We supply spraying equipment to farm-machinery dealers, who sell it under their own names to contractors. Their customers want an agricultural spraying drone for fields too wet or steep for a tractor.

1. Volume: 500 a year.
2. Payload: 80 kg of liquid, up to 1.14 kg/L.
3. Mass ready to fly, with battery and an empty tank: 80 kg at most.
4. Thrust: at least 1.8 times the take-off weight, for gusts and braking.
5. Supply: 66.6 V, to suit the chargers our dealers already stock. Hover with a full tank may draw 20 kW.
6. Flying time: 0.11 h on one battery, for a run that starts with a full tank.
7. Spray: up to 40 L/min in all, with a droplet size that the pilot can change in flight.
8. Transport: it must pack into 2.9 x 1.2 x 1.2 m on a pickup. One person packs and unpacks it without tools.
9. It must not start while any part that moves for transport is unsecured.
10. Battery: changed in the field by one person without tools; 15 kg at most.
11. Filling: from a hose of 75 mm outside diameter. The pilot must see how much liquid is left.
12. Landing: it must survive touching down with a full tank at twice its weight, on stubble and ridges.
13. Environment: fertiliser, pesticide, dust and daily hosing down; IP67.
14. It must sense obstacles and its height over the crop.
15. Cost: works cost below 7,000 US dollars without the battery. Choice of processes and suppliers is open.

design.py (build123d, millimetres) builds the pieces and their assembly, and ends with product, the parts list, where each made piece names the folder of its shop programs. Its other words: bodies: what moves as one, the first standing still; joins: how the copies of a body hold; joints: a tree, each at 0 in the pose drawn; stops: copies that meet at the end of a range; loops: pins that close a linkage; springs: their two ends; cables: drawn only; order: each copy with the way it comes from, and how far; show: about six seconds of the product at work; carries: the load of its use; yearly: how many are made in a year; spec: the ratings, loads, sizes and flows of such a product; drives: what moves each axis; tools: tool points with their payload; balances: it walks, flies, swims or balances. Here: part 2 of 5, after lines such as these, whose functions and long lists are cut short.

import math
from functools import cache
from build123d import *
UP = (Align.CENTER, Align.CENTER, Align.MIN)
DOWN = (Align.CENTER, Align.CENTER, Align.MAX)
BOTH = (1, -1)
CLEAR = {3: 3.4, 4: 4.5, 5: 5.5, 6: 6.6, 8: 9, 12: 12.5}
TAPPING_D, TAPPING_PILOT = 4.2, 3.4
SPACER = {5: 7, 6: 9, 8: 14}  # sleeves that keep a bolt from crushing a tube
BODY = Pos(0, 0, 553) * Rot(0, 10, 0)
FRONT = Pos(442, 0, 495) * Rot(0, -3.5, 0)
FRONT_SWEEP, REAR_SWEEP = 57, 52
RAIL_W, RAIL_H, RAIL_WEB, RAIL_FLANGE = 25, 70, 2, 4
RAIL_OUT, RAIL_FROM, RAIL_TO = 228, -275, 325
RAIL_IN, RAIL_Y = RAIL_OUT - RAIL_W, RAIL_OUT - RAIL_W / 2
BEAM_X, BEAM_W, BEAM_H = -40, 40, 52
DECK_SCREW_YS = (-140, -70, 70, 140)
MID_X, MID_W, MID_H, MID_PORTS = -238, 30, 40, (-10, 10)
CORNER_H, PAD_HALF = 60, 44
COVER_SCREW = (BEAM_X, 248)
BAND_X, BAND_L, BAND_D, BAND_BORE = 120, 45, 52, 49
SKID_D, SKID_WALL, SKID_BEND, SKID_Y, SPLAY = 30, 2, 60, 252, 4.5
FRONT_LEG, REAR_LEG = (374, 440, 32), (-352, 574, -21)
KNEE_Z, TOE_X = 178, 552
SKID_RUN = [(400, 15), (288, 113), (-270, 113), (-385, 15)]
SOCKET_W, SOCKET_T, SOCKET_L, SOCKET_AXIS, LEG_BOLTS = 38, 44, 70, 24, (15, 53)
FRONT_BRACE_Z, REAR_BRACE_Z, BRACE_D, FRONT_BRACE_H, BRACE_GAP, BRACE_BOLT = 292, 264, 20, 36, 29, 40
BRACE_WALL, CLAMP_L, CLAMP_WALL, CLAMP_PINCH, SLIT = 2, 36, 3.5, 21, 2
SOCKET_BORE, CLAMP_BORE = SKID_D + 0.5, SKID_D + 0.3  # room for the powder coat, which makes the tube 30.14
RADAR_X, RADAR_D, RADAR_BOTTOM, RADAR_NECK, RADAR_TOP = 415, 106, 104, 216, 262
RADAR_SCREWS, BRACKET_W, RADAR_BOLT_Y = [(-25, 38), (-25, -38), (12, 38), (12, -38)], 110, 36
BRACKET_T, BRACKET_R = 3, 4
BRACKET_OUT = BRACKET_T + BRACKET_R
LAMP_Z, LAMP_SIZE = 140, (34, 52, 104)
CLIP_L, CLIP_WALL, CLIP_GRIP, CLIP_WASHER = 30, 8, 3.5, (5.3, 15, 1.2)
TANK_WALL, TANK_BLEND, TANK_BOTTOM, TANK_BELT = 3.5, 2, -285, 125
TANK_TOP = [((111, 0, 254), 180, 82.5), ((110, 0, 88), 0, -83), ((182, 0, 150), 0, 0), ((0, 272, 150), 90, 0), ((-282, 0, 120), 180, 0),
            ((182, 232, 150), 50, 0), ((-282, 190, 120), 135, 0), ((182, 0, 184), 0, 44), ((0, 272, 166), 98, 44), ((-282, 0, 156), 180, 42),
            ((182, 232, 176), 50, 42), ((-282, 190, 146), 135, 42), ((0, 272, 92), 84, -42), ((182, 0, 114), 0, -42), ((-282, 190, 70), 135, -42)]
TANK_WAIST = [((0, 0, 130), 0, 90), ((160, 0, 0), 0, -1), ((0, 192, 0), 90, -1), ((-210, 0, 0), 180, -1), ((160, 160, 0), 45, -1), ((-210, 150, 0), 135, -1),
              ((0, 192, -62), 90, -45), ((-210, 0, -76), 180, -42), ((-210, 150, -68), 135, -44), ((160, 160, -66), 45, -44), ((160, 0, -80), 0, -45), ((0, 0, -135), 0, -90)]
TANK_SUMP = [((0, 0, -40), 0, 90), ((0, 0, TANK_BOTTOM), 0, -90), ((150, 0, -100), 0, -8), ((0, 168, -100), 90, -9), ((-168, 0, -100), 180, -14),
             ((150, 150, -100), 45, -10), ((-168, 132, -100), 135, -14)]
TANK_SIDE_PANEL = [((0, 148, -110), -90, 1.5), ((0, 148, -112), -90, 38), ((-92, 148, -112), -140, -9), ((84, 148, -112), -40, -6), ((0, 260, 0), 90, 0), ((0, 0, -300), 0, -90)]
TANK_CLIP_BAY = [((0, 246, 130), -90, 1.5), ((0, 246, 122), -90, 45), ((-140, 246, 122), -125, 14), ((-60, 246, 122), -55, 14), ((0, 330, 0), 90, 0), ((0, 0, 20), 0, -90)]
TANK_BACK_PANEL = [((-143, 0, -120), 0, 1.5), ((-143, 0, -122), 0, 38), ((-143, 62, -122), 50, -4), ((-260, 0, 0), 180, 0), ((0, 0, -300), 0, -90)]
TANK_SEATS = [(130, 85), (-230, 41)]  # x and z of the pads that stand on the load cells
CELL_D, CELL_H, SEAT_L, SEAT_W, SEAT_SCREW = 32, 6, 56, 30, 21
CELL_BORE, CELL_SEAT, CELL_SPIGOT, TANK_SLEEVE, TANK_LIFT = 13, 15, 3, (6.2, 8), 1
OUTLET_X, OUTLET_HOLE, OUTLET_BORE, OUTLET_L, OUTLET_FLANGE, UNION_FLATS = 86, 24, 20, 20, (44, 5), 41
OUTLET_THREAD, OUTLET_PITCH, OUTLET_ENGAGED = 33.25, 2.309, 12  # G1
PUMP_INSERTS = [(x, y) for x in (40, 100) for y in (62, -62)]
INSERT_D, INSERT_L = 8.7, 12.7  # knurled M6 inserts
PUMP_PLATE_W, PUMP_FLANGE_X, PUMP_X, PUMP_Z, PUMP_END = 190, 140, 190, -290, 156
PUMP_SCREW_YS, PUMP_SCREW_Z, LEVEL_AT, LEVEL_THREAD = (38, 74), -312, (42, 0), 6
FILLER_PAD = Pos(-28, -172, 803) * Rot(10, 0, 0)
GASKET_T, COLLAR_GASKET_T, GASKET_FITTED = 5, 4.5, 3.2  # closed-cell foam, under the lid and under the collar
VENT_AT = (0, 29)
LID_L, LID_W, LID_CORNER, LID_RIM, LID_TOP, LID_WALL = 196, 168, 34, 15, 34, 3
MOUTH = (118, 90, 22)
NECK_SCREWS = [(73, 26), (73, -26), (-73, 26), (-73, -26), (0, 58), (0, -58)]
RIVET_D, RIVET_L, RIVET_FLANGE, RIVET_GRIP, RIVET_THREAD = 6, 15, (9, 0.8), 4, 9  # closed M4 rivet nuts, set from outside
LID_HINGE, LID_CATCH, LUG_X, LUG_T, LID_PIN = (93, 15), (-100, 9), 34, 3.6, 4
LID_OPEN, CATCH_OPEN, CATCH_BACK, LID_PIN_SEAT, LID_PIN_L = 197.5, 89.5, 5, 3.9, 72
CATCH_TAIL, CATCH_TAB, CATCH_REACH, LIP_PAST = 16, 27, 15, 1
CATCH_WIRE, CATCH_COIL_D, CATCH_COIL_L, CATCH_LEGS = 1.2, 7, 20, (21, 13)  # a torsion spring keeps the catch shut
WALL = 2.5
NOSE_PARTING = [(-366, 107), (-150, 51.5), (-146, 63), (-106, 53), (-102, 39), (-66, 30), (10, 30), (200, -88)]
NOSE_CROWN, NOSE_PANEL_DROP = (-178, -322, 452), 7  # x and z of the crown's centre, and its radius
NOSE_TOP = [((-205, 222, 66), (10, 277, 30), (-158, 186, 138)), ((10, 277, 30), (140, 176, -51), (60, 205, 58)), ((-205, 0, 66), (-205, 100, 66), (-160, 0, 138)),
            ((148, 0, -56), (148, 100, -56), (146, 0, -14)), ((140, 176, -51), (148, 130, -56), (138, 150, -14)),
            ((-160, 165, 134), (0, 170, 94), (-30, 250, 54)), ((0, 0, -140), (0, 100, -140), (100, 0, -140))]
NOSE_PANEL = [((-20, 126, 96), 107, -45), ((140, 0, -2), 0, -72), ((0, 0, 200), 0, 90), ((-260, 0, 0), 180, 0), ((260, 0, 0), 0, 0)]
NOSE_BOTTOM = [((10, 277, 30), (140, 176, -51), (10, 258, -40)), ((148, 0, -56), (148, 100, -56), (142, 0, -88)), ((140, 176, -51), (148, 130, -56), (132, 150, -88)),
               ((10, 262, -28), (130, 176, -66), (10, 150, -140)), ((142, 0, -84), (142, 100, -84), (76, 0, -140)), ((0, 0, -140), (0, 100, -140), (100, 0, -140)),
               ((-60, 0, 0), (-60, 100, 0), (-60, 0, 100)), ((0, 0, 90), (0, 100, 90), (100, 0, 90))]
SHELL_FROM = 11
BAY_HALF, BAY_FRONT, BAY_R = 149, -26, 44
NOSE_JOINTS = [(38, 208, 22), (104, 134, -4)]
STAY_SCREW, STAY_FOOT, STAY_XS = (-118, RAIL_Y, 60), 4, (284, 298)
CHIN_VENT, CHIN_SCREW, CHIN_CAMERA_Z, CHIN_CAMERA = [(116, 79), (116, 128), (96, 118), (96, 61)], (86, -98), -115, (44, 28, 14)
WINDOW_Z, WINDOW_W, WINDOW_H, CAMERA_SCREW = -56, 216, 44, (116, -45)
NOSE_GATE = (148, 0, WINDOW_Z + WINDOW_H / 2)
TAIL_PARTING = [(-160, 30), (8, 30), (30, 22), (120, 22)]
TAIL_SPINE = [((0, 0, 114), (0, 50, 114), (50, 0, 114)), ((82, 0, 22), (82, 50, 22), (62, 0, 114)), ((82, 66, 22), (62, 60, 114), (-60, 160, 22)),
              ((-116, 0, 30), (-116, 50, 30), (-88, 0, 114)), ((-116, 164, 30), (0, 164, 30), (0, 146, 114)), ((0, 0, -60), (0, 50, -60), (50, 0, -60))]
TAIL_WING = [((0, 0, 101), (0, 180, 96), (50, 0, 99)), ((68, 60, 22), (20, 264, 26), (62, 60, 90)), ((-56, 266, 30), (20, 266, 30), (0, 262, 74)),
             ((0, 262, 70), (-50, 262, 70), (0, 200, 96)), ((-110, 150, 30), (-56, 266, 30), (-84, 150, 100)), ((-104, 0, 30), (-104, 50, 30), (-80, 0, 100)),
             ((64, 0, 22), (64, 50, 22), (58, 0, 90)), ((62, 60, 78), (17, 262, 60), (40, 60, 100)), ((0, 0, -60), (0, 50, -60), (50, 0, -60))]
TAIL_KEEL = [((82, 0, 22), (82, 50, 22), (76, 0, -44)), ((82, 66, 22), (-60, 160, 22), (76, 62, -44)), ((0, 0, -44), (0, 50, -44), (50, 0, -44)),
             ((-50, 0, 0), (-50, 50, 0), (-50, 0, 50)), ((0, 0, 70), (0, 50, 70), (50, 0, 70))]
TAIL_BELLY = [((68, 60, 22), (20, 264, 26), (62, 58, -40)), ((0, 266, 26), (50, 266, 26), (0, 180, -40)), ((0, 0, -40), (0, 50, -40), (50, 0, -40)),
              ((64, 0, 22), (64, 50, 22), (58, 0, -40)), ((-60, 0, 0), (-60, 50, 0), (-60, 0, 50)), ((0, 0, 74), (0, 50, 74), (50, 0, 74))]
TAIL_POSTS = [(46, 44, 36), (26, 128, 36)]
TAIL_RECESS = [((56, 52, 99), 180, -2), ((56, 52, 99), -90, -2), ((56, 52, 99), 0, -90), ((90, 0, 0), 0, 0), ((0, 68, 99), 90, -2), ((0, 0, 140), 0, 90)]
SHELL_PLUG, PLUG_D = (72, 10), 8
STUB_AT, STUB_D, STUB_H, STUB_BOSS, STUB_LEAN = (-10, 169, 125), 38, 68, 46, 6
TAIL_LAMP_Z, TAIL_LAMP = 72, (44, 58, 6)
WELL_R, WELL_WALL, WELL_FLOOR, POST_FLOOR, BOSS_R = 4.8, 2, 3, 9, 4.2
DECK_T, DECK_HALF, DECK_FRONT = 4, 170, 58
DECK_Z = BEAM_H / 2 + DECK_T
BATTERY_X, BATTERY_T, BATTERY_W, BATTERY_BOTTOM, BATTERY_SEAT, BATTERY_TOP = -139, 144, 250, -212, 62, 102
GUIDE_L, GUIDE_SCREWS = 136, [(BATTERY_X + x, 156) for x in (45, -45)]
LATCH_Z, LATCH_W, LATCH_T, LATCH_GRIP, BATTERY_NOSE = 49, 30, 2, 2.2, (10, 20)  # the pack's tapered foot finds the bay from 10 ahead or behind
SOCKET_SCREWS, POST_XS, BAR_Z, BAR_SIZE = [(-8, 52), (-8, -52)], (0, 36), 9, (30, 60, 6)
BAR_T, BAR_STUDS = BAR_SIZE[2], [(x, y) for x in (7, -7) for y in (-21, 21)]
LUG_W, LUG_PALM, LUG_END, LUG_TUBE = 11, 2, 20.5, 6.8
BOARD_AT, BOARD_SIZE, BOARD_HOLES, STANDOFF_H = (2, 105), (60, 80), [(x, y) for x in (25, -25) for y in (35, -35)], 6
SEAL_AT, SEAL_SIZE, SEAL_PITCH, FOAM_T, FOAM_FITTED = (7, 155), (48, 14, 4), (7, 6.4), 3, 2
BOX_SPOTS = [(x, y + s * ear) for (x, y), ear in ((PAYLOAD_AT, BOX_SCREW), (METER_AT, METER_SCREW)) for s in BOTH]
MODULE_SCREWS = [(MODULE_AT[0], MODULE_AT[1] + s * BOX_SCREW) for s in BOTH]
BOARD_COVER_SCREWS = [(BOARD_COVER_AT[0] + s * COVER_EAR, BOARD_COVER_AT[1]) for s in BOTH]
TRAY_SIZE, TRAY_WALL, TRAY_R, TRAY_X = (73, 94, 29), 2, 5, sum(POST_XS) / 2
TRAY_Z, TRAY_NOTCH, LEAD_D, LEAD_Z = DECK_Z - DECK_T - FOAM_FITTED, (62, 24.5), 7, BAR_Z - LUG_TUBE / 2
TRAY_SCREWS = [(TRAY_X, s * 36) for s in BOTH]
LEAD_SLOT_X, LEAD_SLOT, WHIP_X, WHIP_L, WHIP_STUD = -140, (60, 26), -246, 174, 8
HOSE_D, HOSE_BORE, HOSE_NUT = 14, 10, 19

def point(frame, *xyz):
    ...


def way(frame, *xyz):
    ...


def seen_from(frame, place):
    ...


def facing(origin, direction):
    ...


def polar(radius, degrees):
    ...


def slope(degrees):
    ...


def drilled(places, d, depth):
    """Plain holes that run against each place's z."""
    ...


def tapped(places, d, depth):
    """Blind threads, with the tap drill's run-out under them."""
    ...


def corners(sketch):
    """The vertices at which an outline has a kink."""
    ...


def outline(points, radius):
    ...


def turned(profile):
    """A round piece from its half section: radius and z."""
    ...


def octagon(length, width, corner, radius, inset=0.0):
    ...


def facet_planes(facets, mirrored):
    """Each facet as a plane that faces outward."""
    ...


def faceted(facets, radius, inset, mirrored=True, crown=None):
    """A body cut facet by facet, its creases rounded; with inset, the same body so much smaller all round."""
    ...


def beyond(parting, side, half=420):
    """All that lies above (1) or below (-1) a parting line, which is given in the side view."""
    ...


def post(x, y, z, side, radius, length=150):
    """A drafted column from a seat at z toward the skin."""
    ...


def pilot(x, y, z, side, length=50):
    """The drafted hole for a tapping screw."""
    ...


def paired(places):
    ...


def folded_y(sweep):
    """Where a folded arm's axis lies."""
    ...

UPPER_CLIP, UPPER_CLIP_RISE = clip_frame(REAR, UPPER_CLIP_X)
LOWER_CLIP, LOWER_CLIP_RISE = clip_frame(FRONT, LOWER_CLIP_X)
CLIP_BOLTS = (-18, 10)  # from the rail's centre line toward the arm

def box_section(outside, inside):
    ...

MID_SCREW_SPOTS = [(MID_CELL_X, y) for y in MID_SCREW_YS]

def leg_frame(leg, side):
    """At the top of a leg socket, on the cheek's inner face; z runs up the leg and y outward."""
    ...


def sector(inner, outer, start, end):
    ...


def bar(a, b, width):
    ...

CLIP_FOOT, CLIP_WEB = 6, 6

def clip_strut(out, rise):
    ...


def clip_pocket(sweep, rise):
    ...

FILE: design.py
def clip_outline(sweep, rise):
    """A springy C on a strut: x outward from the rail's face, y toward the arm."""
    out, r = folded_y(sweep) - RAIL_OUT, BAND_D / 2
    mouth = math.degrees(math.asin((r - CLIP_GRIP) / r))
    with BuildSketch() as flat:
        add(clip_strut(out, rise))
        with Locations((out, rise)):
            add(sector(r, r + CLIP_WALL, mouth, 360 - mouth))
            for s in BOTH:
                add(bar(polar(r + CLIP_WALL / 2, s * mouth), (22, s * (r + CLIP_WALL + 2)), CLIP_WALL))  # lead-in
            Circle(r, mode=Mode.SUBTRACT)
    return flat.sketch


def stow_clip(sweep, rise):
    shape = clip_outline(sweep, rise)
    with BuildPart() as clip:
        extrude(shape, amount=CLIP_L / 2, both=True)
        for s in BOTH:
            extrude(Pos(0, 0, s * CLIP_WEB / 2) * clip_pocket(sweep, rise), amount=CLIP_L / 2, dir=(0, 0, s), mode=Mode.SUBTRACT)
        drilled([facing((CLIP_FOOT, y, 0), (1, 0, 0)) for y in CLIP_BOLTS], SPACER[5] + 0.2, CLIP_FOOT)
    return clip.part


@cache
def make_upper_clip():
    return stow_clip(REAR_SWEEP, UPPER_CLIP_RISE)


@cache
def make_lower_clip():
    return stow_clip(FRONT_SWEEP, -LOWER_CLIP_RISE)


# ---------------------------------------------------------------- landing gear
LEG_WAY = Vector(0, math.sin(math.radians(SPLAY)), -math.cos(math.radians(SPLAY)))


def on_leg(leg, side, z):
    """The point of a leg's axis at a height."""
    frame = leg_frame(leg, side)
    top, down = point(frame, 0, -SOCKET_AXIS, 0), way(frame, *LEG_WAY)
    return top + down * ((z - top.Z) / down.Z)


def skid_points(side):
    front, rear = point(leg_frame(FRONT_LEG, side), 0, -SOCKET_AXIS, 0), point(leg_frame(REAR_LEG, side), 0, -SOCKET_AXIS, 0)
    knee, heel = on_leg(FRONT_LEG, side, KNEE_Z), on_leg(REAR_LEG, side, SKID_D / 2)
    run = [Vector(x, side * (SKID_Y - (z - SKID_D / 2) * slope(SPLAY)), z) for x, z in [(TOE_X, SKID_D / 2), *SKID_RUN]]
    return [front + (knee - front).normalized() * 2, knee, *run, heel, rear + (heel - rear).normalized() * 2]


def lamp_frame(side):
    """On the front leg's axis under the knee; x looks ahead."""
    knee, toe = skid_points(side)[1:3]
    up = (knee - toe).normalized()
    return Location(Plane(toe + up * ((LAMP_Z - toe.Z) / up.Z), x_dir=Vector(0, 1, 0).cross(up), z_dir=up))


def skid(side):
    with BuildPart() as tube:
        with BuildLine() as path:
            points = skid_points(side)
            start = points[0]
            for before, at, after in zip(points, points[1:], points[2:]):
                a, b = (at - before).normalized(), (after - at).normalized()
                setback = SKID_BEND * slope(a.get_angle(b) / 2)
                Line(start, at - a * setback)
                start = at + b * setback
                TangentArc(at - a * setback, start, tangent=a)
            Line(start, points[-1])
        with BuildSketch(Plane(points[0], z_dir=points[1] - points[0])):
            Circle(SKID_D / 2)
            Circle(SKID_D / 2 - SKID_WALL, mode=Mode.SUBTRACT)
        sweep(path=path.wire())
        drilled([leg_frame(leg, side) * facing((0, 0, -z), (0, 1, 0)) for leg in (FRONT_LEG, REAR_LEG) for z in LEG_BOLTS], CLEAR[6], SOCKET_T)
        drilled([lamp_frame(side) * facing((SKID_D, 0, 0), (1, 0, 0))], SPACER[5], 2 * SKID_D)
    return tube.part


@cache
def make_right_skid():
    return skid(-1)


@cache
def make_left_skid():
    return skid(1)


SOCKET_SECTION = [(SOCKET_W / 2, 0), (-SOCKET_W / 2, 0), (-SOCKET_W / 2, 11 - SOCKET_T), (11 - SOCKET_W / 2, -SOCKET_T), (SOCKET_W / 2 - 11, -SOCKET_T), (SOCKET_W / 2, 11 - SOCKET_T)]


@cache
def make_leg_socket():
    with BuildPart() as socket:
        extrude(outline(SOCKET_SECTION, 2), amount=SOCKET_L, dir=(0, 0, -1))
        drilled([facing(Vector(0, -SOCKET_AXIS, 0) - LEG_WAY * 5, -LEG_WAY)], SOCKET_BORE, SOCKET_L + 10)
        drilled([facing((0, 0, -z), (0, 1, 0)) for z in LEG_BOLTS], CLEAR[6], SOCKET_T)
    return socket.part


def brace_frame(leg, z):
    """In the middle of a brace; y runs along it and z up between the legs."""
    spot = on_leg(leg, 1, z)
    return Pos(spot.X, 0, z) * Rot(0, -leg[2], 0), spot.Y


def clamp_frame(leg, z, side):
    frame = leg_frame(leg, side)
    return Location(Plane(on_leg(leg, side, z), x_dir=way(frame, 1, 0, 0), z_dir=-way(frame, *LEG_WAY)))


FRONT_BRACE, FRONT_BRACE_Y = brace_frame(FRONT_LEG, FRONT_BRACE_Z)
REAR_BRACE, REAR_BRACE_Y = brace_frame(REAR_LEG, REAR_BRACE_Z)
BRACE_DROP, BRACE_IN = BRACE_BOLT * math.sin(math.radians(SPLAY)), BRACE_BOLT * math.cos(math.radians(SPLAY))


def clamp_section():
    with BuildSketch() as section:
        Circle(SKID_D / 2 + CLAMP_WALL)
        Rectangle(BRACE_D + 2 * CLAMP_WALL, BRACE_BOLT + 9, align=(Align.CENTER, Align.MAX))
        fillet([v for v in corners(section) if v.Y > -SKID_D], 6)
        Circle(CLAMP_BORE / 2, mode=Mode.SUBTRACT)
        with Locations((0, 2.5 - BRACE_GAP)):
            Rectangle(BRACE_D, BRACE_BOLT, align=(Align.CENTER, Align.MAX), mode=Mode.SUBTRACT)
        fillet(corners(section), 0.8)
    return section.sketch


@cache
def make_brace_clamp():
    """A slit collar on the leg, with a fork for the brace."""
    half = BRACE_D / 2 + CLAMP_WALL
    with BuildPart() as clamp:
        extrude(clamp_section(), amount=CLAMP_L / 2, both=True)
        Box(SLIT, BRACE_BOLT, CLAMP_L, align=(Align.CENTER, Align.MAX, Align.CENTER), mode=Mode.SUBTRACT)
        drilled([facing((half, -BRACE_BOLT, 0), (1, 0, 0))], CLEAR[5], 2 * half)
        drilled([facing((half, -CLAMP_PINCH, 0), (1, 0, 0))], CLEAR[5], half)
        drilled([facing((half, -CLAMP_PINCH, 0), (1, 0, 0))], 5, 2 * half)
    return clamp.part


@cache
def make_rear_brace():
    with BuildPart() as brace:
        with BuildSketch(Plane.XZ):
            Circle(BRACE_D / 2)
            Circle(BRACE_D / 2 - BRACE_WALL, mode=Mode.SUBTRACT)
        extrude(amount=REAR_BRACE_Y - BRACE_GAP, both=True)
        drilled([facing((BRACE_D, s * (REAR_BRACE_Y - BRACE_IN), 0), (1, 0, 0)) for s in BOTH], SPACER[5], 2 * BRACE_D)
    return brace.part


@cache
def make_front_brace():
    with BuildPart() as brace:
        tube = box_section((BRACE_D, FRONT_BRACE_H, 1.5 * BRACE_WALL), (BRACE_D - 2 * BRACE_WALL, FRONT_BRACE_H - 2 * BRACE_WALL, BRACE_WALL / 2))
        extrude(Plane.XZ * tube, amount=FRONT_BRACE_Y - BRACE_GAP, both=True)
        drilled([facing((BRACE_D, s * y, 0), (1, 0, 0)) for s in BOTH for y in (FRONT_BRACE_Y - BRACE_IN, RADAR_BOLT_Y)], SPACER[5], 2 * BRACE_D)
    return brace.part


def flange_place(angle):
    """Where a bracket's flange starts, on its outer face."""
    return Pos(0, 0, BRACKET_OUT) * Rot(0, -angle, 0) * Pos(0, 0, -BRACKET_OUT)


def angle_bracket(base, flange, angle, width):
    """Sheet with one bend: the base lies on z = 0 from x = -base to the bend's start at x = 0, and the flange rises from there."""
    r, end = BRACKET_R, flange_place(angle)
    with BuildPart() as sheet:
        with BuildSketch(Plane.XZ):
            Rectangle(base, BRACKET_T, align=(Align.MAX, Align.MIN))
            with Locations(Pos(0, BRACKET_OUT)):
                add(sector(r, r + BRACKET_T, -90, angle - 90))
            with Locations(Pos(0, BRACKET_OUT) * Rot(0, 0, angle) * Pos(0, -BRACKET_OUT)):
                Rectangle(flange, BRACKET_T, align=(Align.MIN, Align.MIN))
        extrude(amount=width / 2, both=True)
        fillet([e for e in sheet.edges() if abs(e.length - BRACKET_T) < 1e-3 and (e.center().X < 1 - base or seen_from(end, e.center()).X > flange - 1)], 8)
    return sheet.part


RADAR_BEND, RADAR_BASE, RADAR_FLANGE = 90 + FRONT_LEG[2], 104, 42
_face = point(FRONT_BRACE, -BRACE_D / 2 - BRACKET_OUT, 0, -BRACE_DROP)
RADAR_BOLT_ALONG = (_face.Z - RADAR_TOP - BRACKET_OUT) / math.cos(math.radians(FRONT_LEG[2]))
RADAR_BRACKET = Pos(_face.X + RADAR_BOLT_ALONG * math.sin(math.radians(FRONT_LEG[2])), 0, RADAR_TOP)


@cache
def make_radar_bracket():
    with BuildPart() as bracket:
        add(angle_bracket(RADAR_BASE, RADAR_FLANGE, RADAR_BEND, BRACKET_W))
        drilled([(RADAR_X + x - RADAR_BRACKET.position.X, y, BRACKET_T) for x, y in RADAR_SCREWS], CLEAR[4], BRACKET_T)
        drilled([flange_place(RADAR_BEND) * Pos(RADAR_BOLT_ALONG, s * RADAR_BOLT_Y, BRACKET_T) for s in BOTH], CLEAR[5], BRACKET_T)
    return bracket.part


@cache
def make_radar():
    with BuildPart() as radar:
        with Locations((0, 0, RADAR_BOTTOM)):
            Cylinder(RADAR_D / 2, RADAR_NECK - RADAR_BOTTOM, align=UP)
        fillet(radar.edges().sort_by(Axis.Z)[0], 6)
        extrude(Plane.XY.offset(RADAR_NECK) * octagon(RADAR_D + 8, RADAR_D + 12, 22, 8), amount=RADAR_TOP - RADAR_NECK, dir=(0, 0, 1), taper=4)
        with Locations((-RADAR_D / 2, 0, RADAR_NECK - 16), (RADAR_D / 2, 0, RADAR_NECK - 16)):
            Box(14, 36, 50)
        drilled([(*p, RADAR_TOP) for p in RADAR_SCREWS], 4, 10)
    return radar.part


@cache
def make_leg_lamp():
    deep, wide, high = LAMP_SIZE
    middle = Pos(SKID_D / 2 + 10 + deep / 2, 0, 36) * Rot(0, -5, 0)
    with BuildPart() as lamp:
        with Locations(middle):
            Box(deep, wide, high)
        fillet(lamp.edges(), 4)
        with Locations(middle * Pos(deep / 2, 0, 0)):
            Box(3, wide - 12, high - 14, mode=Mode.SUBTRACT)
        with Locations(*[middle * facing((9 - deep / 2, s * wide / 2, z), (0, s, 0)) for s in BOTH for z in (40, 9, -35)]):
            Cone(3.2, 2, 1.6, align=UP)  # its case's screws
        with Locations((20, 0, -2)):
            Box(24, 26, 22)
        Cylinder(SKID_D / 2, 30, mode=Mode.SUBTRACT)
        drilled([facing((SKID_D / 2 - 2, 0, 0), (-1, 0, 0))], 5, 14)
    return lamp.part


# ---------------------------------------------------------------- tank
LID_ON_TANK = BODY.inverse() * FILLER_PAD
SEAT_SPOTS = [(x, s * RAIL_Y, z) for x, z in TANK_SEATS for s in BOTH]
INSERT_SPOTS = SEAT_SPOTS + [(x, y, TANK_BOTTOM) for x, y in PUMP_INSERTS]
FILLER = [((0, 0, 0), 0, 90), ((0, 0, -100), 0, -90), ((LID_L / 2 - 10, 0, 0), 0, 4), ((10 - LID_L / 2, 0, 0), 180, 13), ((0, LID_W / 2 - 12, 0), 90, 13), ((0, 12 - LID_W / 2, 0), -90, 2),
          *[((math.copysign(72, x), math.copysign(58, y), 0), a, rise) for a, rise, (x, y) in ((a, rise, polar(1, a)) for a, rise in ((45, 6), (135, 17), (225, 6), (315, 2)))]]


@cache
def tank_form(inset):
    """The tank's outside; with the wall as inset, its inside, where powder rounds the corners."""
    def stud(radius, flare, length, edge):
        cone = Solid.make_cone(radius - inset, radius + flare - inset, length, Plane.XY.offset(inset))
        return cone.fillet(2.1 if inset else edge, [cone.edges().sort_by(Axis.Z)[0]])

    def dented(body, *dents):
        for dent in dents:
            rest = body - dent
            body = rest.fillet(9 - inset, new_edges(body, dent, combined=rest))
        return body

    bay, panel = faceted(TANK_CLIP_BAY, 10, -inset, False), faceted(TANK_SIDE_PANEL, 10, -inset, False)
    top = dented(faceted(TANK_TOP, 14, inset), bay, bay.mirror(Plane.XZ))
    sump = dented(faceted(TANK_SUMP, 16, inset), faceted(TANK_BACK_PANEL, 10, -inset), panel, panel.mirror(Plane.XZ))
    bodies = [faceted(TANK_WAIST, 14, inset), sump, LID_ON_TANK * faceted(FILLER, 8, inset, False), *[Pos(p) * stud(16, 0.8, 45, 4) for p in SEAT_SPOTS]]
    with BuildPart() as tank:
        add(top)
        for body in bodies:
            add(body)
            fillet(tank.edges(Select.NEW), TANK_BLEND + 0.85 * inset)
        pin = Solid.make_cylinder(INSERT_D / 2 + inset, INSERT_L + 4.5 + 0.95 * inset, Plane.XY.offset(-1))
        with Locations(*INSERT_SPOTS):
            add(pin.fillet(3 + inset, [pin.edges().sort_by(Axis.Z)[-1]]), mode=Mode.SUBTRACT)
        if inset:
            fillet(tank.edges(Select.NEW), 2)
    return tank.part


@cache
def make_tank():
    with BuildPart() as tank:
        add(tank_form(0))
        add(tank_form(TANK_WALL), mode=Mode.SUBTRACT)
        extrude(LID_ON_TANK * Pos(0, 0, -TANK_WALL - 2) * octagon(*MOUTH, 10), amount=10, dir=way(LID_ON_TANK, 0, 0, 1), mode=Mode.SUBTRACT)
        drilled([LID_ON_TANK * Pos(*p, 0) for p in NECK_SCREWS], RIVET_D, TANK_WALL + 1)
        drilled([facing((OUTLET_X, 0, TANK_BOTTOM), (0, 0, -1))], OUTLET_HOLE, TANK_WALL + 1)
    return tank.part


def tapered(shape, z0, z1, inset0, inset1):
    """A drafted prism of a rounded octagon."""
    return loft([Plane.XY.offset(z0) * octagon(*shape, inset0), Plane.XY.offset(z1) * octagon(*shape, inset1)], ruled=True, mode=Mode.PRIVATE)


def lug(x, y0, y1, z0, z1):
    """A drafted ear for a pin, standing in a plane across x."""
    with BuildPart() as ear:
        with BuildSketch(Plane.XY.offset(z0)):
            with Locations((x, (y0 + y1) / 2)):
                Rectangle(LUG_T, abs(y1 - y0))
        extrude(amount=z1 - z0, taper=0.6)
    return ear.part


LID_SHAPE, MOUTH_SHAPE = (LID_L, LID_W, LID_CORNER, 14), (*MOUTH, 10)
GASKET_Z, SPIGOT_IN, GASKET_IN = LID_RIM, 1.5, 2.5
SPRING_TIPS = [((CATCH_WIRE - CATCH_COIL_L) / 2, CATCH_COIL_D / 2, -CATCH_LEGS[0]), ((CATCH_COIL_L - CATCH_WIRE) / 2, -CATCH_LEGS[1], CATCH_BACK - CATCH_WIRE / 2 + 0.2)]  # in the collar's wall, and on the catch's tail


@cache
def collar_moulding():
    with BuildPart() as collar:
        add(tapered(LID_SHAPE, 0, LID_RIM, 0, 0.3))
        add(tapered(LID_SHAPE, LID_WALL, LID_RIM + 1, LID_WALL + 0.2, LID_WALL - 0.1), mode=Mode.SUBTRACT)
        add(tapered(MOUTH_SHAPE, 0, GASKET_Z, -LID_WALL - 0.7, -LID_WALL - 0.4))
        add(tapered(MOUTH_SHAPE, -1, GASKET_Z + 1, 0, -0.3), mode=Mode.SUBTRACT)
        for s in BOTH:
            add(lug(s * LUG_X, LID_W / 2 - 2, LID_HINGE[0] + 6, 0, LID_RIM - 0.5))
            add(lug(s * LUG_X, LID_HINGE[0] - 6, LID_HINGE[0] + 5.8, 0, LID_HINGE[1] + 6))
            add(lug(s * LUG_X, 2 - LID_W / 2, LID_CATCH[0] - 6, 0, LID_CATCH[1] + 6))
        with Locations(*NECK_SCREWS):
            Cone(4.3, 4.5, GASKET_FITTED - RIVET_FLANGE[1], align=DOWN)  # feet that stand on the nuts and limit the gasket's squeeze
        drilled([(*p, LID_WALL) for p in NECK_SCREWS], CLEAR[4], LID_WALL + GASKET_FITTED)
    return collar.part


@cache
def make_filler_collar():
    with BuildPart() as collar:
        add(collar_moulding())
        drilled([facing((SPRING_TIPS[0][0], -LID_W / 2, LID_CATCH[1] + CATCH_COIL_D / 2), (0, -1, 0))], CATCH_WIRE + 0.3, LID_WALL + 1)
        drilled([facing((50, y, z), (1, 0, 0)) for y, z in (LID_HINGE, LID_CATCH)], LID_PIN_SEAT, 100)
    return collar.part


LID_SKIRT, LID_FLOOR, LID_LIP = LID_RIM + 1, GASKET_Z + GASKET_FITTED, 20


@cache
def lid_moulding():
    grip = (96, 26, 7, 4)
    with BuildPart() as lid:
        add(tapered(LID_SHAPE, LID_SKIRT, LID_TOP, 0, 2))
        fillet(lid.edges().group_by(Axis.Z)[-1], 5)
        add(tapered(LID_SHAPE, LID_SKIRT - 1, LID_TOP - LID_WALL, LID_WALL - 0.1, LID_WALL + 2), mode=Mode.SUBTRACT)
        add(tapered(MOUTH_SHAPE, LID_FLOOR, LID_TOP - 1, -10, -12))
        add(tapered(MOUTH_SHAPE, LID_FLOOR + LID_WALL, LID_TOP + 1, -7.3, -9.3), mode=Mode.SUBTRACT)
        add(tapered(MOUTH_SHAPE, GASKET_Z - 2, LID_FLOOR + 1, SPIGOT_IN + 0.1, SPIGOT_IN - 0.1))
        add(tapered(MOUTH_SHAPE, GASKET_Z - 3, LID_FLOOR, SPIGOT_IN + 1.8, SPIGOT_IN + 2), mode=Mode.SUBTRACT)
        add(tapered(grip, LID_FLOOR + 1, LID_TOP, 0, 1.5))
        add(tapered(grip, LID_FLOOR - 1, LID_TOP - LID_WALL, 2.7, 4), mode=Mode.SUBTRACT)
        with Locations((0, LID_CATCH[0] - LIP_PAST, LID_SKIRT)):
            Box(2 * LUG_X - 18, LIP_PAST + 1 - LID_W / 2 - LID_CATCH[0], LID_LIP - LID_SKIRT, align=(Align.CENTER, Align.MIN, Align.MIN))
        for s in BOTH:
            add(lug(s * (LUG_X - LUG_T - 0.4), LID_W / 2 - 2.5, LID_HINGE[0] + 5, LID_SKIRT, LID_SKIRT + 10))
            add(lug(s * (LUG_X - LUG_T - 0.4), LID_HINGE[0] - 5, LID_HINGE[0] + 5, LID_SKIRT, LID_HINGE[1] - 5))
    return lid.part


@cache
def make_lid():
    with BuildPart() as lid:
        add(lid_moulding())
        drilled([facing((50, *LID_HINGE), (1, 0, 0))], LID_PIN + 0.3, 100)
        drilled([(*VENT_AT, LID_FLOOR + LID_WALL)], CLEAR[12], LID_WALL)
    return lid.part


@cache
def catch_moulding():
    """z is outward from the lid, y up. The hook's underside is the ramp: it meets a lip that stands 6 high at 50 degrees, draws it down and shuts past dead centre."""
    half, back, hook = LUG_X - LUG_T / 2 - 0.4, CATCH_BACK, LID_LIP - LID_CATCH[1]
    with BuildPart() as catch:
        with BuildSketch(Plane.XY.offset(back)):
            with Locations((0, -CATCH_TAIL)):
                RectangleRounded(2 * half, CATCH_TAIL + CATCH_TAB, 3, align=(Align.CENTER, Align.MIN))
        extrude(amount=LID_WALL)
        with BuildSketch(Plane.XY.offset(back)):
            with Locations((half - 1.5, 9), (1.5 - half, 9)):
                Rectangle(3, 30)
        extrude(amount=-back - 5, taper=0.6)
        with BuildSketch(Plane.YZ):
            with BuildLine():
                Polyline((hook - 0.05, back), (hook + 0.15, 0.5 - CATCH_REACH), (hook + 0.65, -CATCH_REACH), (hook + 3, -CATCH_REACH), (hook + 3.3, back), close=True)
            make_face()
        extrude(amount=half - 2, both=True)
        with Locations(*[(0, y, back + LID_WALL) for y in (17, 21, 25)]):
            Cylinder(0.8, 2 * half - 14, rotation=(0, 90, 0))
    return catch.part


@cache
def make_lid_catch():
    with BuildPart() as catch:
        add(catch_moulding())
        drilled([facing((50, 0, 0), (1, 0, 0))], LID_PIN + 0.3, 100)
    return catch.part


@cache
def make_catch_spring():
    """Wound up by 90 degrees as fitted: it takes 3 N on the tab to lift the hook, and 6 N to hold it open."""
    r, (fixed, moving) = CATCH_COIL_D / 2, SPRING_TIPS
    with BuildPart() as spring:
        add(Location(Plane.YZ.offset(-CATCH_COIL_L / 2)) * make_ring(CATCH_COIL_D - CATCH_WIRE, CATCH_COIL_D + CATCH_WIRE, CATCH_COIL_L))
        for root, tip in ((Vector(fixed[0], r, 0), Vector(fixed)), (Vector(moving[0], 0, r), Vector(moving))):
            with Locations(facing(root, tip - root)):
                Cylinder(CATCH_WIRE / 2 - 0.01, (tip - root).length, align=UP)
    return spring.part


@cache
def make_lid_gasket():
    with BuildPart() as gasket:
        extrude(octagon(*MOUTH_SHAPE, -8), amount=GASKET_T, dir=(0, 0, 1))
        extrude(octagon(*MOUTH_SHAPE, GASKET_IN), amount=GASKET_T, dir=(0, 0, 1), mode=Mode.SUBTRACT)
    return gasket.part


@cache
def make_collar_gasket():
    """The collar's feet stand in its holes."""
    with BuildPart() as gasket:
        extrude(octagon(*LID_SHAPE, 15), amount=COLLAR_GASKET_T, dir=(0, 0, 1))
        extrude(octagon(*MOUTH_SHAPE), amount=COLLAR_GASKET_T, dir=(0, 0, 1), mode=Mode.SUBTRACT)
        drilled([(*p, COLLAR_GASKET_T) for p in NECK_SCREWS], RIVET_FLANGE[0] + 0.2, COLLAR_GASKET_T)
    return gasket.part


@cache
def make_tank_vent():
    """Lets air in as the pumps draw; its ball shuts against a slosh."""
    with BuildPart() as vent:
        add(turned([(3.5, -11), (6, -11), (6, 0), (9, 0), (9, 8), (8, 9), (0, 9), (0, 7), (3.5, 7)]))
        drilled([facing((*polar(10, a), 4), (*polar(1, a), 0)) for a in (0, 90)], 4, 20)
    return vent.part


SEAT_H = TANK_SEATS[0][1] - CELL_H - RAIL_H / 2


def seat_section():
    with BuildSketch() as section:
        add(outline([(-SEAT_L / 2, 0), (SEAT_L / 2, 0), (SEAT_L / 2, 6), (15, 6), (15, SEAT_H), (-15, SEAT_H), (-15, 6), (-SEAT_L / 2, 6)], 1.5))
        with Locations((0, SEAT_H / 2)):
            RectangleRounded(22, SEAT_H - 10, 3, mode=Mode.SUBTRACT)
    return section.sketch


@cache
def make_tank_seat():
    with BuildPart() as seat:
        extrude(Plane.XZ * seat_section(), amount=SEAT_W / 2, both=True)
        drilled([(0, 0, SEAT_H)], CELL_BORE, SEAT_H)
        drilled([(0, 0, SEAT_H)], CELL_SEAT, SEAT_H / 2)
        drilled([(s * SEAT_SCREW, 0, 6) for s in BOTH], CLEAR[4], 6)
    return seat.part


@cache
def make_load_cell():
    bore, spigot = CELL_BORE / 2, CELL_SEAT / 2 - 0.05
    return turned([(bore, -CELL_SPIGOT), (spigot - 0.3, -CELL_SPIGOT), (spigot, 0.3 - CELL_SPIGOT), (spigot, 0), (CELL_D / 2, 0), (CELL_D / 2, CELL_H - 1), (CELL_D / 2 - 5, CELL_H), (bore, CELL_H)])


PUMP_BRACKET = Pos(PUMP_FLANGE_X - BRACKET_OUT, 0, TANK_BOTTOM) * Rot(180, 0, 0)
PUMP_BASE, PUMP_FLANGE = 104, 32


@cache
def make_pump_bracket():
    spot = lambda x, y: (x - PUMP_BRACKET.position.X, y, BRACKET_T)
    with BuildPart() as bracket:
        add(angle_bracket(PUMP_BASE, PUMP_FLANGE, 90, PUMP_PLATE_W))
        drilled([spot(*p) for p in PUMP_INSERTS], CLEAR[6], BRACKET_T)
        drilled([spot(OUTLET_X, 0)], OUTLET_FLANGE[0] + 5, BRACKET_T)
        drilled([spot(*LEVEL_AT)], LEVEL_THREAD, BRACKET_T)
        drilled([facing((BRACKET_OUT, s * y, TANK_BOTTOM - PUMP_SCREW_Z), (1, 0, 0)) for y in PUMP_SCREW_YS for s in BOTH], CLEAR[5], BRACKET_T)
    return bracket.part


PUMP_PORT_Y, PUMP_OUTLET, PUMP_ELBOW, PUMP_INLET = 42, 56, 50, 30
PUMP_PROFILE = [(0, 22), (36, 22), (40, 26), (40, 58), (33, 62), (33, 92), (42, 92), (42, 102), (30, 104), (30, PUMP_END - 6), (25, PUMP_END), (0, PUMP_END)]


def pump(side):
    """Head, motor and foot; z runs outward from the aircraft's middle."""
    riser, inlet = facing((0, side * PUMP_ELBOW, PUMP_PORT_Y), (0, -side, 0)), facing((-PUMP_INLET, side * PUMP_ELBOW, PUMP_PORT_Y), (-1, 0, 0))
    tails = [facing((0, -side * PUMP_OUTLET, PUMP_PORT_Y), (0, -side, 0)), inlet]
    with BuildPart() as unit:
        add(turned(PUMP_PROFILE))
        with Locations((PUMP_FLANGE_X - PUMP_X, side * (PUMP_Z - PUMP_SCREW_Z - 4), sum(PUMP_SCREW_YS) / 2)):
            Box(26, 28, 54, align=(Align.MIN, Align.CENTER, Align.CENTER))
        with Locations(riser * Pos(0, 0, -8)):
            Cylinder(8, 24, align=UP)
        with Locations(*tails):
            Cylinder(6, PUMP_INLET, align=DOWN)
            Cylinder(HOSE_NUT / 2, 12, align=DOWN)
        with Locations((0, 0, 130)):
            with PolarLocations(30, 12):
                Box(3, 3, 40)
        add(turned([(0, 30), (27, 30), (27, 52), (4.05, 52), (4.05, 120), (0, 120)]), mode=Mode.SUBTRACT)
        drilled([riser * Pos(0, 0, 26)], HOSE_BORE + 2, 32)
        drilled(tails, HOSE_BORE, PUMP_INLET + 2)
        drilled([facing((PUMP_FLANGE_X - PUMP_X, side * (PUMP_Z - PUMP_SCREW_Z), y), (-1, 0, 0)) for y in PUMP_SCREW_YS], 5, 10)
    return unit.part


@cache
def make_left_pump():
    return pump(1)


@cache
def make_right_pump():
    return pump(-1)


@cache
def make_pump_impeller():
    with BuildPart() as impeller:
        add(turned([(0, 30.2), (10, 30.2), (10, 51.8), (4, 51.8), (4, 119.8), (0, 119.8)]))
        with Locations((0, 0, 41)):
            with PolarLocations(17, 8):
                Box(18, 2.5, 21)
    return impeller.part


OUTLET_TAIL, OUTLET_SPREAD, OUTLET_DROP = 38, 40, 15
OUTLET_TAILS = [Pos(0, 0, -17) * Rot(0, 0, s * OUTLET_SPREAD) * Rot(0, 90 + OUTLET_DROP, 0) * Pos(0, 0, OUTLET_TAIL) for s in (-1, 1)]

@cache
def make_outlet_boss():
    """Spin-welded to the tank's floor."""
    bore, pilot_r, r, (flange, thick) = OUTLET_BORE / 2, OUTLET_HOLE / 2 - 0.1, OUTLET_THREAD / 2, OUTLET_FLANGE
    return turned([(bore, 3), (pilot_r - 0.5, 3), (pilot_r, 2.5), (pilot_r, 0), (flange / 2, 0), (flange / 2, -thick), (r, -thick), (r, 1 - OUTLET_L), (r - 1, -OUTLET_L), (bore, -OUTLET_L)])


@cache
def make_tank_outlet():
    """A strainer bowl with a drain plug and two tails, whose cap nuts clamp the hoses. It swivels in its union nut until that is tightened."""
    with BuildPart() as outlet:
        with BuildSketch(Plane.XY.offset(-4)):
            RegularPolygon(UNION_FLATS / 2, 6, major_radius=False)
        extrude(amount=OUTLET_ENGAGED + 4)
        add(turned([(0, -4), (17, -4), (17, -26), (12, -26), (12, -32), (0, -32)]))
        drilled([(0, 0, OUTLET_ENGAGED)], OUTLET_THREAD, OUTLET_ENGAGED)
        drilled([(0, 0, 0)], OUTLET_BORE, 22)
        with Locations(*OUTLET_TAILS):
            Cylinder(6, OUTLET_TAIL - 12, align=DOWN)
            Cylinder(HOSE_NUT / 2, 12, align=DOWN)
        drilled(OUTLET_TAILS, HOSE_BORE, OUTLET_TAIL - 7)
    return outlet.part


@cache
def make_level_sensor():
    return turned([(0, 0), (LEVEL_THREAD / 2, 0), (LEVEL_THREAD / 2, BRACKET_T), (9, BRACKET_T), (9, 14), (0, 14)])


# ---------------------------------------------------------------- covers
def shell(form, parting, side, wells=(), posts=(), bosses=()):
    """A cover (side 1) or lower shell (-1) of even wall, with screw wells, and posts and bosses that take screws."""
    up, middle = Vector(0, 0, side), form(WALL / 2)
    with BuildPart() as skin:
        add(form(0))
        add(form(WALL), mode=Mode.SUBTRACT)
        add(beyond(parting, -side), mode=Mode.SUBTRACT)
        for spots, floor, hole in ((wells, WELL_FLOOR, CLEAR[4]), (posts, POST_FLOOR, TAPPING_PILOT)):
            for x, y, z in spots:
                add(post(x, y, z, side, WELL_R + WELL_WALL) & middle)
                add(post(x, y, z + side * floor, side, WELL_R), mode=Mode.SUBTRACT)
                drilled([facing((x, y, z), -up)], hole, floor + 1)
        for x, y, z in bosses:
            add(post(x, y, z, side, BOSS_R) & middle)
            add(pilot(x, y, z, side) & form(WALL), mode=Mode.SUBTRACT)
    return skin.part


COVER_WELLS = paired([(*COVER_SCREW, CORNER_H / 2)])
NOSE_WELLS = COVER_WELLS + paired([STAY_SCREW])
NOSE_FACE = facet_planes(NOSE_TOP, True)[5]
TAIL_FACE = facet_planes(TAIL_SPINE, True)[1]
CHIN_FACE, KEEL_FACES = facet_planes(NOSE_BOTTOM, True)[7], facet_planes(TAIL_KEEL, True)[1:3]


def on_face(face, y, z):
    """A place on a steep facet, with its x level."""
    n, o = face.z_dir, face.origin
    return Location(Plane((o.X - ((y - o.Y) * n.Y + (z - o.Z) * n.Z) / n.X, y, z), x_dir=(-n.Y, n.X, 0), z_dir=n))


@cache
def nose_top_form(inset):
    """Two shoulders, with a sunk panel between them that narrows to the front."""
    with BuildPart() as nose:
        add(faceted(NOSE_TOP, 26, inset, crown=NOSE_CROWN))
        add(faceted(NOSE_PANEL, 6, -inset) - faceted(NOSE_TOP, 26, inset + NOSE_PANEL_DROP, crown=NOSE_CROWN), mode=Mode.SUBTRACT)
    return nose.part


@cache
def nose_bottom_form(inset):
    return faceted(NOSE_BOTTOM, 14, inset)


@cache
def nose_window():
    with BuildPart() as window:
        with BuildSketch(Plane.YZ.offset(125)):
            with Locations((0, WINDOW_Z)):
                SlotOverall(WINDOW_W, WINDOW_H)
        extrude(amount=90)
    return window.part


@cache
def battery_bay():
    with BuildPart() as bay:
        with BuildSketch(Plane.XY.offset(20)):
            with Locations((BAY_FRONT - 150, 0)):
                RectangleRounded(300, 2 * BAY_HALF - 4, BAY_R)
        extrude(amount=150, taper=-1)
    return bay.part


CAMERA_SPOTS = [on_face(NOSE_FACE, s * CAMERA_SCREW[0], CAMERA_SCREW[1]) for s in BOTH]
CHIN_SPOTS = [on_face(CHIN_FACE, s * CHIN_SCREW[0], CHIN_SCREW[1]) for s in BOTH]
CHIN_CAMERA_SPOT = on_face(CHIN_FACE, 0, CHIN_CAMERA_Z)


@cache
def nose_moulding():
    with BuildPart() as cover:
        add(shell(nose_top_form, NOSE_PARTING, 1, wells=NOSE_WELLS, bosses=paired(NOSE_JOINTS)))
        add([battery_bay(), nose_window()], mode=Mode.SUBTRACT)
        with Locations(NOSE_GATE):
            Box(2.5, 12, 1.8, align=(Align.MAX, Align.CENTER, Align.MIN))  # the gate's pad
    return cover.part


@cache
def make_nose_cover():
    with BuildPart() as cover:
        add(nose_moulding())
        drilled([p * Pos(0, 0, 1) for p in CAMERA_SPOTS], CLEAR[3], WALL + 2)
    return cover.part


def stay_section():
    """In the rails' frame: a foot on the rail, and a post that stands level under the nose cover's screw."""
    x, _, z = STAY_SCREW
    (back, high), (front, higher) = [tuple(seen_from(BODY, point(FRONT, x + s * 7, 0, z)))[::2] for s in (-1, 1)]
    rail, heel = RAIL_H / 2, STAY_XS[0] - 6
    return outline([(heel, rail), (RAIL_TO, rail), (front, higher), (back, high), (back, rail + STAY_FOOT), (heel, rail + STAY_FOOT)], 1)


@cache
def make_cover_stay():
    x, _, z = STAY_SCREW
    with BuildPart() as stay:
        extrude(Plane.XZ * stay_section(), amount=RAIL_W / 2, both=True)
        drilled([(x, 0, RAIL_H / 2 + STAY_FOOT) for x in STAY_XS], CLEAR[4], STAY_FOOT)
        tapped([BODY.inverse() * FRONT * Pos(x, 0, z)], 4, 10)
    return stay.part


@cache
def nose_shell_moulding():
    with BuildPart() as lower:
        add(shell(nose_bottom_form, NOSE_PARTING, -1, wells=paired(NOSE_JOINTS)))
        split(bisect_by=Plane.YZ.offset(SHELL_FROM), keep=Keep.TOP)
        add(nose_window(), mode=Mode.SUBTRACT)
        for s in BOTH:
            extrude(Plane.XY.offset(-96) * outline([(x, s * y) for x, y in CHIN_VENT], 3), amount=34, dir=(0, 0, -1), taper=-1, mode=Mode.SUBTRACT)
    return lower.part


@cache
def make_nose_shell():
    with BuildPart() as lower:
        add(nose_shell_moulding())
        drilled([p * Pos(0, 0, 1) for p in CHIN_SPOTS], CLEAR[3], WALL + 2)
        drilled([CHIN_CAMERA_SPOT * Pos(0, 0, 1)], CLEAR[12], WALL + 2)
    return lower.part


STUBS = [Pos(*p) * Rot(0, -STUB_LEAN, 0) for p in paired([STUB_AT])]


@cache
def tail_top_form(inset):
    with BuildPart() as tail:
        add(faceted(TAIL_SPINE, 8, inset))
        recess = faceted(TAIL_RECESS, 1.5, -inset, False)
        add([recess, recess.mirror(Plane.XZ)], mode=Mode.SUBTRACT)
        add(faceted(TAIL_WING, 14, inset))
        boss = Pos(0, 0, -64) * Cone(STUB_BOSS / 2 + 10 - inset, STUB_BOSS / 2 - inset, 64 - inset, align=UP, mode=Mode.PRIVATE)
        with Locations(*STUBS):
            add(boss.fillet(3.5 - inset, [boss.edges().sort_by(Axis.Z)[-1]]))
    return tail.part


@cache
def tail_bottom_form(inset):
    return faceted(TAIL_KEEL, 8, inset) + faceted(TAIL_BELLY, 14, inset)


TAIL_LAMP_SPOT = on_face(TAIL_FACE, 0, TAIL_LAMP_Z)


@cache
def tail_moulding():
    with BuildPart() as cover:
        add(shell(tail_top_form, TAIL_PARTING, 1, wells=COVER_WELLS + paired(TAIL_POSTS)))
    return cover.part


@cache
def make_tail_cover():
    with BuildPart() as cover:
        add(tail_moulding())
        drilled(STUBS, CLEAR[12], WALL + 1)
        drilled([TAIL_LAMP_SPOT * Pos(0, 0, 1)], CLEAR[12], WALL + 2)
    return cover.part


PLUG_SPOTS = [on_face(face, s * SHELL_PLUG[0], SHELL_PLUG[1]) for face, s in zip(KEEL_FACES, BOTH)]


@cache
def tail_shell_moulding():
    with BuildPart() as lower:
        add(shell(tail_bottom_form, TAIL_PARTING, -1, posts=paired(TAIL_POSTS)))
        split(bisect_by=Plane.YZ.offset(SHELL_FROM - 4), keep=Keep.TOP)
    return lower.part


@cache
def make_tail_shell():
    with BuildPart() as lower:
        add(tail_shell_moulding())
        drilled([p * Pos(0, 0, 1) for p in PLUG_SPOTS], PLUG_D, WALL + 2)
    return lower.part


@cache
def make_shell_plug():
    r = PLUG_D / 2 + 0.25
    return turned([(0, 1.4), (r - 1, 1.2), (r + 1, 0.5), (r + 1, 0), (r, 0), (r, -4), (r - 0.6, -5), (r - 1.2, -5), (r - 1.2, 0), (0, 0)])


@cache
def make_chin_camera():
    with BuildPart() as camera:
        with BuildSketch():
            RectangleRounded(*CHIN_CAMERA[:2], 5)
        extrude(amount=CHIN_CAMERA[2])
        fillet(camera.edges().group_by(Axis.Z)[-1], 3)
        drilled([(0, 0, CHIN_CAMERA[2])], 14, 2)
        Cylinder(6, 12, align=DOWN)
    return camera.part


@cache
def make_nose_camera():
    """Camera and lamp behind a perforated guard, with ears for the screws of cover and shell."""
    with BuildPart() as camera:
        with BuildSketch(Plane.YZ.offset(116)):
            with Locations((0, WINDOW_Z)):
                SlotOverall(WINDOW_W - 1, WINDOW_H - 1)
        extrude(amount=32)
        with BuildSketch(Plane.YZ.offset(148)):
            with Locations((0, WINDOW_Z)):
                SlotOverall(124, 32)
                SlotOverall(84, 14, mode=Mode.SUBTRACT)
            with Locations(*[(s * (68 + 7 * k + 3.5 * (row % 2)), WINDOW_Z + 6 * row) for s in BOTH for row in range(-2, 3) for k in range(5)]):
                Circle(2)
        extrude(amount=-1.5, mode=Mode.SUBTRACT)
        for spot in CHIN_SPOTS:
            with Locations(spot * Pos(0, 0, -WALL)):
                Cylinder(4.5, 14, align=DOWN)
            with Locations((116, spot.position.Y, WINDOW_Z)):
                Box(8, 9, 34, align=(Align.MIN, Align.CENTER, Align.MAX))
        for spot, s in zip(CAMERA_SPOTS, BOTH):
            with Locations(spot * Pos(-s * 9, -1, -WALL)):
                Box(26, 12, 9, align=DOWN)
        drilled([p * Pos(0, 0, -WALL) for p in CAMERA_SPOTS + CHIN_SPOTS], 3, 8)
    return camera.part


@cache
def make_tail_lamp():
    with BuildPart() as lamp:
        with BuildSketch():
            RectangleRounded(*TAIL_LAMP[:2], 3)
        extrude(amount=TAIL_LAMP[2])
        chamfer(lamp.edges().group_by(Axis.Z)[-1], 1.5)
        Cylinder(6, 12, align=DOWN)
    return lamp.part


@cache
def make_rtk_antenna():
    return turned([(0, -12), (6, -12), (6, 0), (STUB_D / 2 + 0.5, 0), (STUB_D / 2 - 0.5, STUB_H - 2), (STUB_D / 2 - 2.5, STUB_H), (0, STUB_H)])


@cache
def make_link_antenna():
    with BuildPart() as whip:
        add(turned([(0, -WHIP_STUD), (4, -WHIP_STUD), (4, 0), (9, 0), (7, 12), (0, 12)]))
        add(Pos(0, 0, 9) * Rot(0, 9, 0) * turned([(0, 0), (5.5, 0), (6.5, 38), (5, 42), (4.5, WHIP_L - 2), (3, WHIP_L), (0, WHIP_L)]))  # its knuckle lets it hang plumb
    return whip.part


# ---------------------------------------------------------------- battery bay and electronics
BOARD_SPOTS = [(BOARD_AT[0] + x, BOARD_AT[1] + y) for x, y in BOARD_HOLES]
STANDOFF_D, DECK_PORT, PORT_D = 4.2, (29, -67), 32


@cache
def make_deck():
    back = MID_X - MID_W / 2
    with BuildPart() as deck:
        extrude(outline([(back, -DECK_HALF), (44, -DECK_HALF), (DECK_FRONT, -110), (DECK_FRONT, 110), (44, DECK_HALF), (back, DECK_HALF)], 8), amount=DECK_T, dir=(0, 0, 1))
        with BuildSketch():
            with Locations((BATTERY_X, 0)):
                RectangleRounded(BATTERY_T + 2, BATTERY_W + 12, 3)
            with Locations(SEAL_AT):
                RectangleRounded(*SEAL_SIZE)
        extrude(amount=DECK_T, mode=Mode.SUBTRACT)
        for d, spots in ((CLEAR[4], [(BEAM_X, y) for y in DECK_SCREW_YS] + BOX_SPOTS), (CLEAR[5], [(MID_X + x, y) for x, y in MID_SCREW_SPOTS]), (4, paired(GUIDE_SCREWS) + SOCKET_SCREWS + TRAY_SCREWS + MODULE_SCREWS + BOARD_COVER_SCREWS),
                         (STANDOFF_D, BOARD_SPOTS), (22, [(x, 0) for x in POST_XS]), (PORT_D, [DECK_PORT])):
            drilled([(*p, DECK_T) for p in spots], d, DECK_T)
    return deck.part


_seat_z, _latch_z = BATTERY_SEAT - DECK_Z, LATCH_Z - DECK_Z
GUIDE_SECTION = [(0, -40), (3, -40), (3, 0), (40, 0), (40, 4), (6, 4), (6, _seat_z - 4), (14.5, _seat_z - 4), (14.5, _seat_z), (4, _seat_z), (0, _seat_z - 8), (0, _latch_z), (3, _latch_z), (3, _latch_z - 9), (0, _latch_z - 9)]
GUIDE_Y = BATTERY_W / 2 + 0.5


def guide_section():
    return outline(GUIDE_SECTION, 0.6)


@cache
def make_battery_guide():
    with BuildPart() as guide:
        extrude(Plane.YZ * guide_section(), amount=GUIDE_L / 2, both=True)
        drilled([(x - BATTERY_X, y - GUIDE_Y, 4) for x, y in GUIDE_SCREWS], CLEAR[4], 4)
    return guide.part


@cache
def make_battery():
    """Ribbed case, head with plug, and handle. The hand that lifts it draws up two triggers, and each swings its catch out of the guide's groove.
    The sprung catches are one with the case"""
    half, (nose, rise) = BATTERY_W / 2, BATTERY_NOSE
    pivot = (half - 0.2 - LATCH_T / 2, BATTERY_TOP - 5)
    trigger = [(6, BATTERY_TOP + 6), (70, BATTERY_TOP - 22), (104, BATTERY_TOP - 22), pivot]
    with BuildPart() as battery:
        with BuildSketch(Plane.XY.offset(BATTERY_BOTTOM)):
            RectangleRounded(BATTERY_T, BATTERY_W, 8)
            with Locations(*[(x, s * half) for x in (-44, -6, 8, 22, 48) for s in BOTH], *[(BATTERY_T / 2, y) for y in range(-96, 97, 32)]):
                Rectangle(8, 8, mode=Mode.SUBTRACT)
        extrude(amount=BATTERY_SEAT - BATTERY_BOTTOM)
        with BuildSketch(Plane.XY.offset(BATTERY_BOTTOM - 4)):
            with Locations(*[(x, y) for x in (BATTERY_T / 2 - 17, 17 - BATTERY_T / 2) for y in (half - 17, 17 - half)]):
                RectangleRounded(34, 34, 6)
        extrude(amount=34)
        for s in BOTH:
            split(bisect_by=Plane((s * (BATTERY_T / 2 - nose), 0, BATTERY_BOTTOM - 4), z_dir=(s * rise, 0, -nose)), keep=Keep.BOTTOM)
        with BuildSketch(Plane.XY.offset(BATTERY_SEAT)):
            RectangleRounded(BATTERY_T, BATTERY_W + 28, 14)
            with Locations((BATTERY_T / 2 + 14, 0)):
                RectangleRounded(44, 96, 6)
        extrude(amount=BATTERY_TOP - BATTERY_SEAT)
        with Locations((0, 0, BATTERY_TOP)):
            Box(90, 160, 30, align=DOWN, mode=Mode.SUBTRACT)
        with BuildSketch(Plane.YZ):
            with BuildLine():
                grip = ThreePointArc((-88, BATTERY_TOP - 12), (0, BATTERY_TOP + 24), (88, BATTERY_TOP - 12))
            SlotArc(grip, 10)
        extrude(amount=15, both=True)
        inner, outer, barb = pivot[0] - LATCH_T / 2, pivot[0] + LATCH_T / 2, GUIDE_Y + LATCH_GRIP
        for s in BOTH:
            with Locations((0, s * (half - 3), LATCH_Z - 10)):
                Box(LATCH_W + 2, 9, BATTERY_TOP, align=UP, mode=Mode.SUBTRACT)
            for thick, wide, mode in ((11, 18, Mode.SUBTRACT), (4, 16, Mode.ADD)):
                for a, b in zip(trigger, trigger[1:]):
                    extrude(Plane.YZ * bar((s * a[0], a[1]), (s * b[0], b[1]), thick), amount=wide / 2, both=True, mode=mode)
            with BuildSketch(Plane.YZ):
                with BuildLine():
                    Polyline(*[(s * y, z) for y, z in ((inner, pivot[1]), (outer, pivot[1]), (outer, LATCH_Z - 0.1), (barb, LATCH_Z - 0.1), (barb, LATCH_Z - 1.5), (outer, LATCH_Z - 8), (inner, LATCH_Z - 8))], close=True)
                make_face()
            extrude(amount=LATCH_W / 2, both=True)
            with Locations((0, s * pivot[0], pivot[1])):
                Cylinder(1.5, LATCH_W + 4, rotation=(0, 90, 0))
    return battery.part


@cache
def make_battery_socket():
    with BuildPart() as socket:
        with Locations((-26, 0, DECK_Z + 6)):
            Box(68, 90, BATTERY_SEAT - DECK_Z - 6, align=UP)
        with Locations((-8, 0, DECK_Z)):
            Box(24, 116, 6, align=UP)
        with Locations((26, 0, DECK_Z)):
            Box(52, 40, 8, align=UP)
        with Locations(*[(x, 0, BAR_Z + BAR_T) for x in POST_XS]):
            Cylinder(9, DECK_Z - BAR_Z - BAR_T, align=UP)
        drilled([(*p, DECK_Z + 6) for p in SOCKET_SCREWS], CLEAR[4], 6)
        drilled([facing((x, 0, BAR_Z + BAR_T), (0, 0, -1)) for x in POST_XS], 8, 14)
    return socket.part


@cache
def make_bus_bar():
    with BuildPart() as strip:
        Box(*BAR_SIZE, align=UP)
        drilled([(0, 0, BAR_T)], CLEAR[8], BAR_T)
        drilled([(*p, BAR_T) for p in BAR_STUDS], 6, BAR_T)
    return strip.part


@cache
def make_cable_lug():
    with BuildPart() as lug:
        with BuildSketch():
            with Locations((3.5, 0)):
                SlotCenterToCenter(7, LUG_W)
        extrude(amount=LUG_PALM)
        with Locations(facing((LUG_END, 0, LUG_TUBE / 2), (1, 0, 0))):
            Cylinder(LUG_TUBE / 2, 13, align=DOWN)
        drilled([facing((LUG_END, 0, LUG_TUBE / 2), (1, 0, 0))], LUG_TUBE - 2, 9)
        drilled([(0, 0, LUG_PALM)], 6.4, LUG_PALM)
    return lug.part


def cup(size, side):
    """A drafted cover with its rim on z = 0."""
    long, wide, deep = size
    with BuildPart() as cover:
        for inset, mode in ((0, Mode.ADD), (TRAY_WALL, Mode.SUBTRACT)):
            with BuildSketch():
                RectangleRounded(long - 2 * inset, wide - 2 * inset, TRAY_R - inset)
            extrude(amount=side * (deep - inset), taper=1, mode=mode)
    return cover.part


def rim_gasket(size, inside):
    long, wide, _ = size
    with BuildPart() as gasket:
        with BuildSketch():
            RectangleRounded(long + 2, wide + 2, TRAY_R + 1)
            RectangleRounded(long - 2 * inside, wide - 2 * inside, 2, mode=Mode.SUBTRACT)
        extrude(amount=FOAM_T)
    return gasket.part


@cache
def make_terminal_cover():
    """Seals the bus bars against the deck; its two posts limit the gasket's squeeze, and the leads leave through a seal in each end."""
    long, wide, deep = TRAY_SIZE
    with BuildPart() as tray:
        add(cup(TRAY_SIZE, -1))
        with BuildSketch(Plane.XZ):
            Trapezoid(*TRAY_NOTCH, 91, align=(Align.CENTER, Align.MAX))
        extrude(amount=wide, both=True, mode=Mode.SUBTRACT)
        with Locations(*[(0, y, FOAM_FITTED) for _, y in TRAY_SCREWS]):
            Cone(4.6, 4.1, deep + FOAM_FITTED - 1, align=DOWN)
            Cone(2.2, 2.55, deep + FOAM_FITTED, align=DOWN, mode=Mode.SUBTRACT)
    return tray.part


@cache
def make_terminal_gasket():
    return rim_gasket(TRAY_SIZE, 4)


@cache
def make_lead_seal():
    """Grips four leads, so that no pull reaches their lugs."""
    (wide, deep), middle = TRAY_NOTCH, (0, (TRAY_SIZE[1] - TRAY_WALL) / 2 - 0.2, 0)
    with BuildPart() as seal:
        with Locations(middle):
            Box(wide + 4, TRAY_WALL + 3, deep + 2, align=DOWN)
        add(make_terminal_cover(), mode=Mode.SUBTRACT)
        with Locations(middle):
            Box(wide + 0.6, TRAY_WALL + 3, deep + 0.3, align=DOWN)  # oversize for the notch
        drilled([facing((post_x + x - TRAY_X, TRAY_SIZE[1], LEAD_Z - TRAY_Z), (0, 1, 0)) for post_x in POST_XS for x, _ in BAR_STUDS[::2]], LEAD_D, TRAY_SIZE[1])
    return seal.part
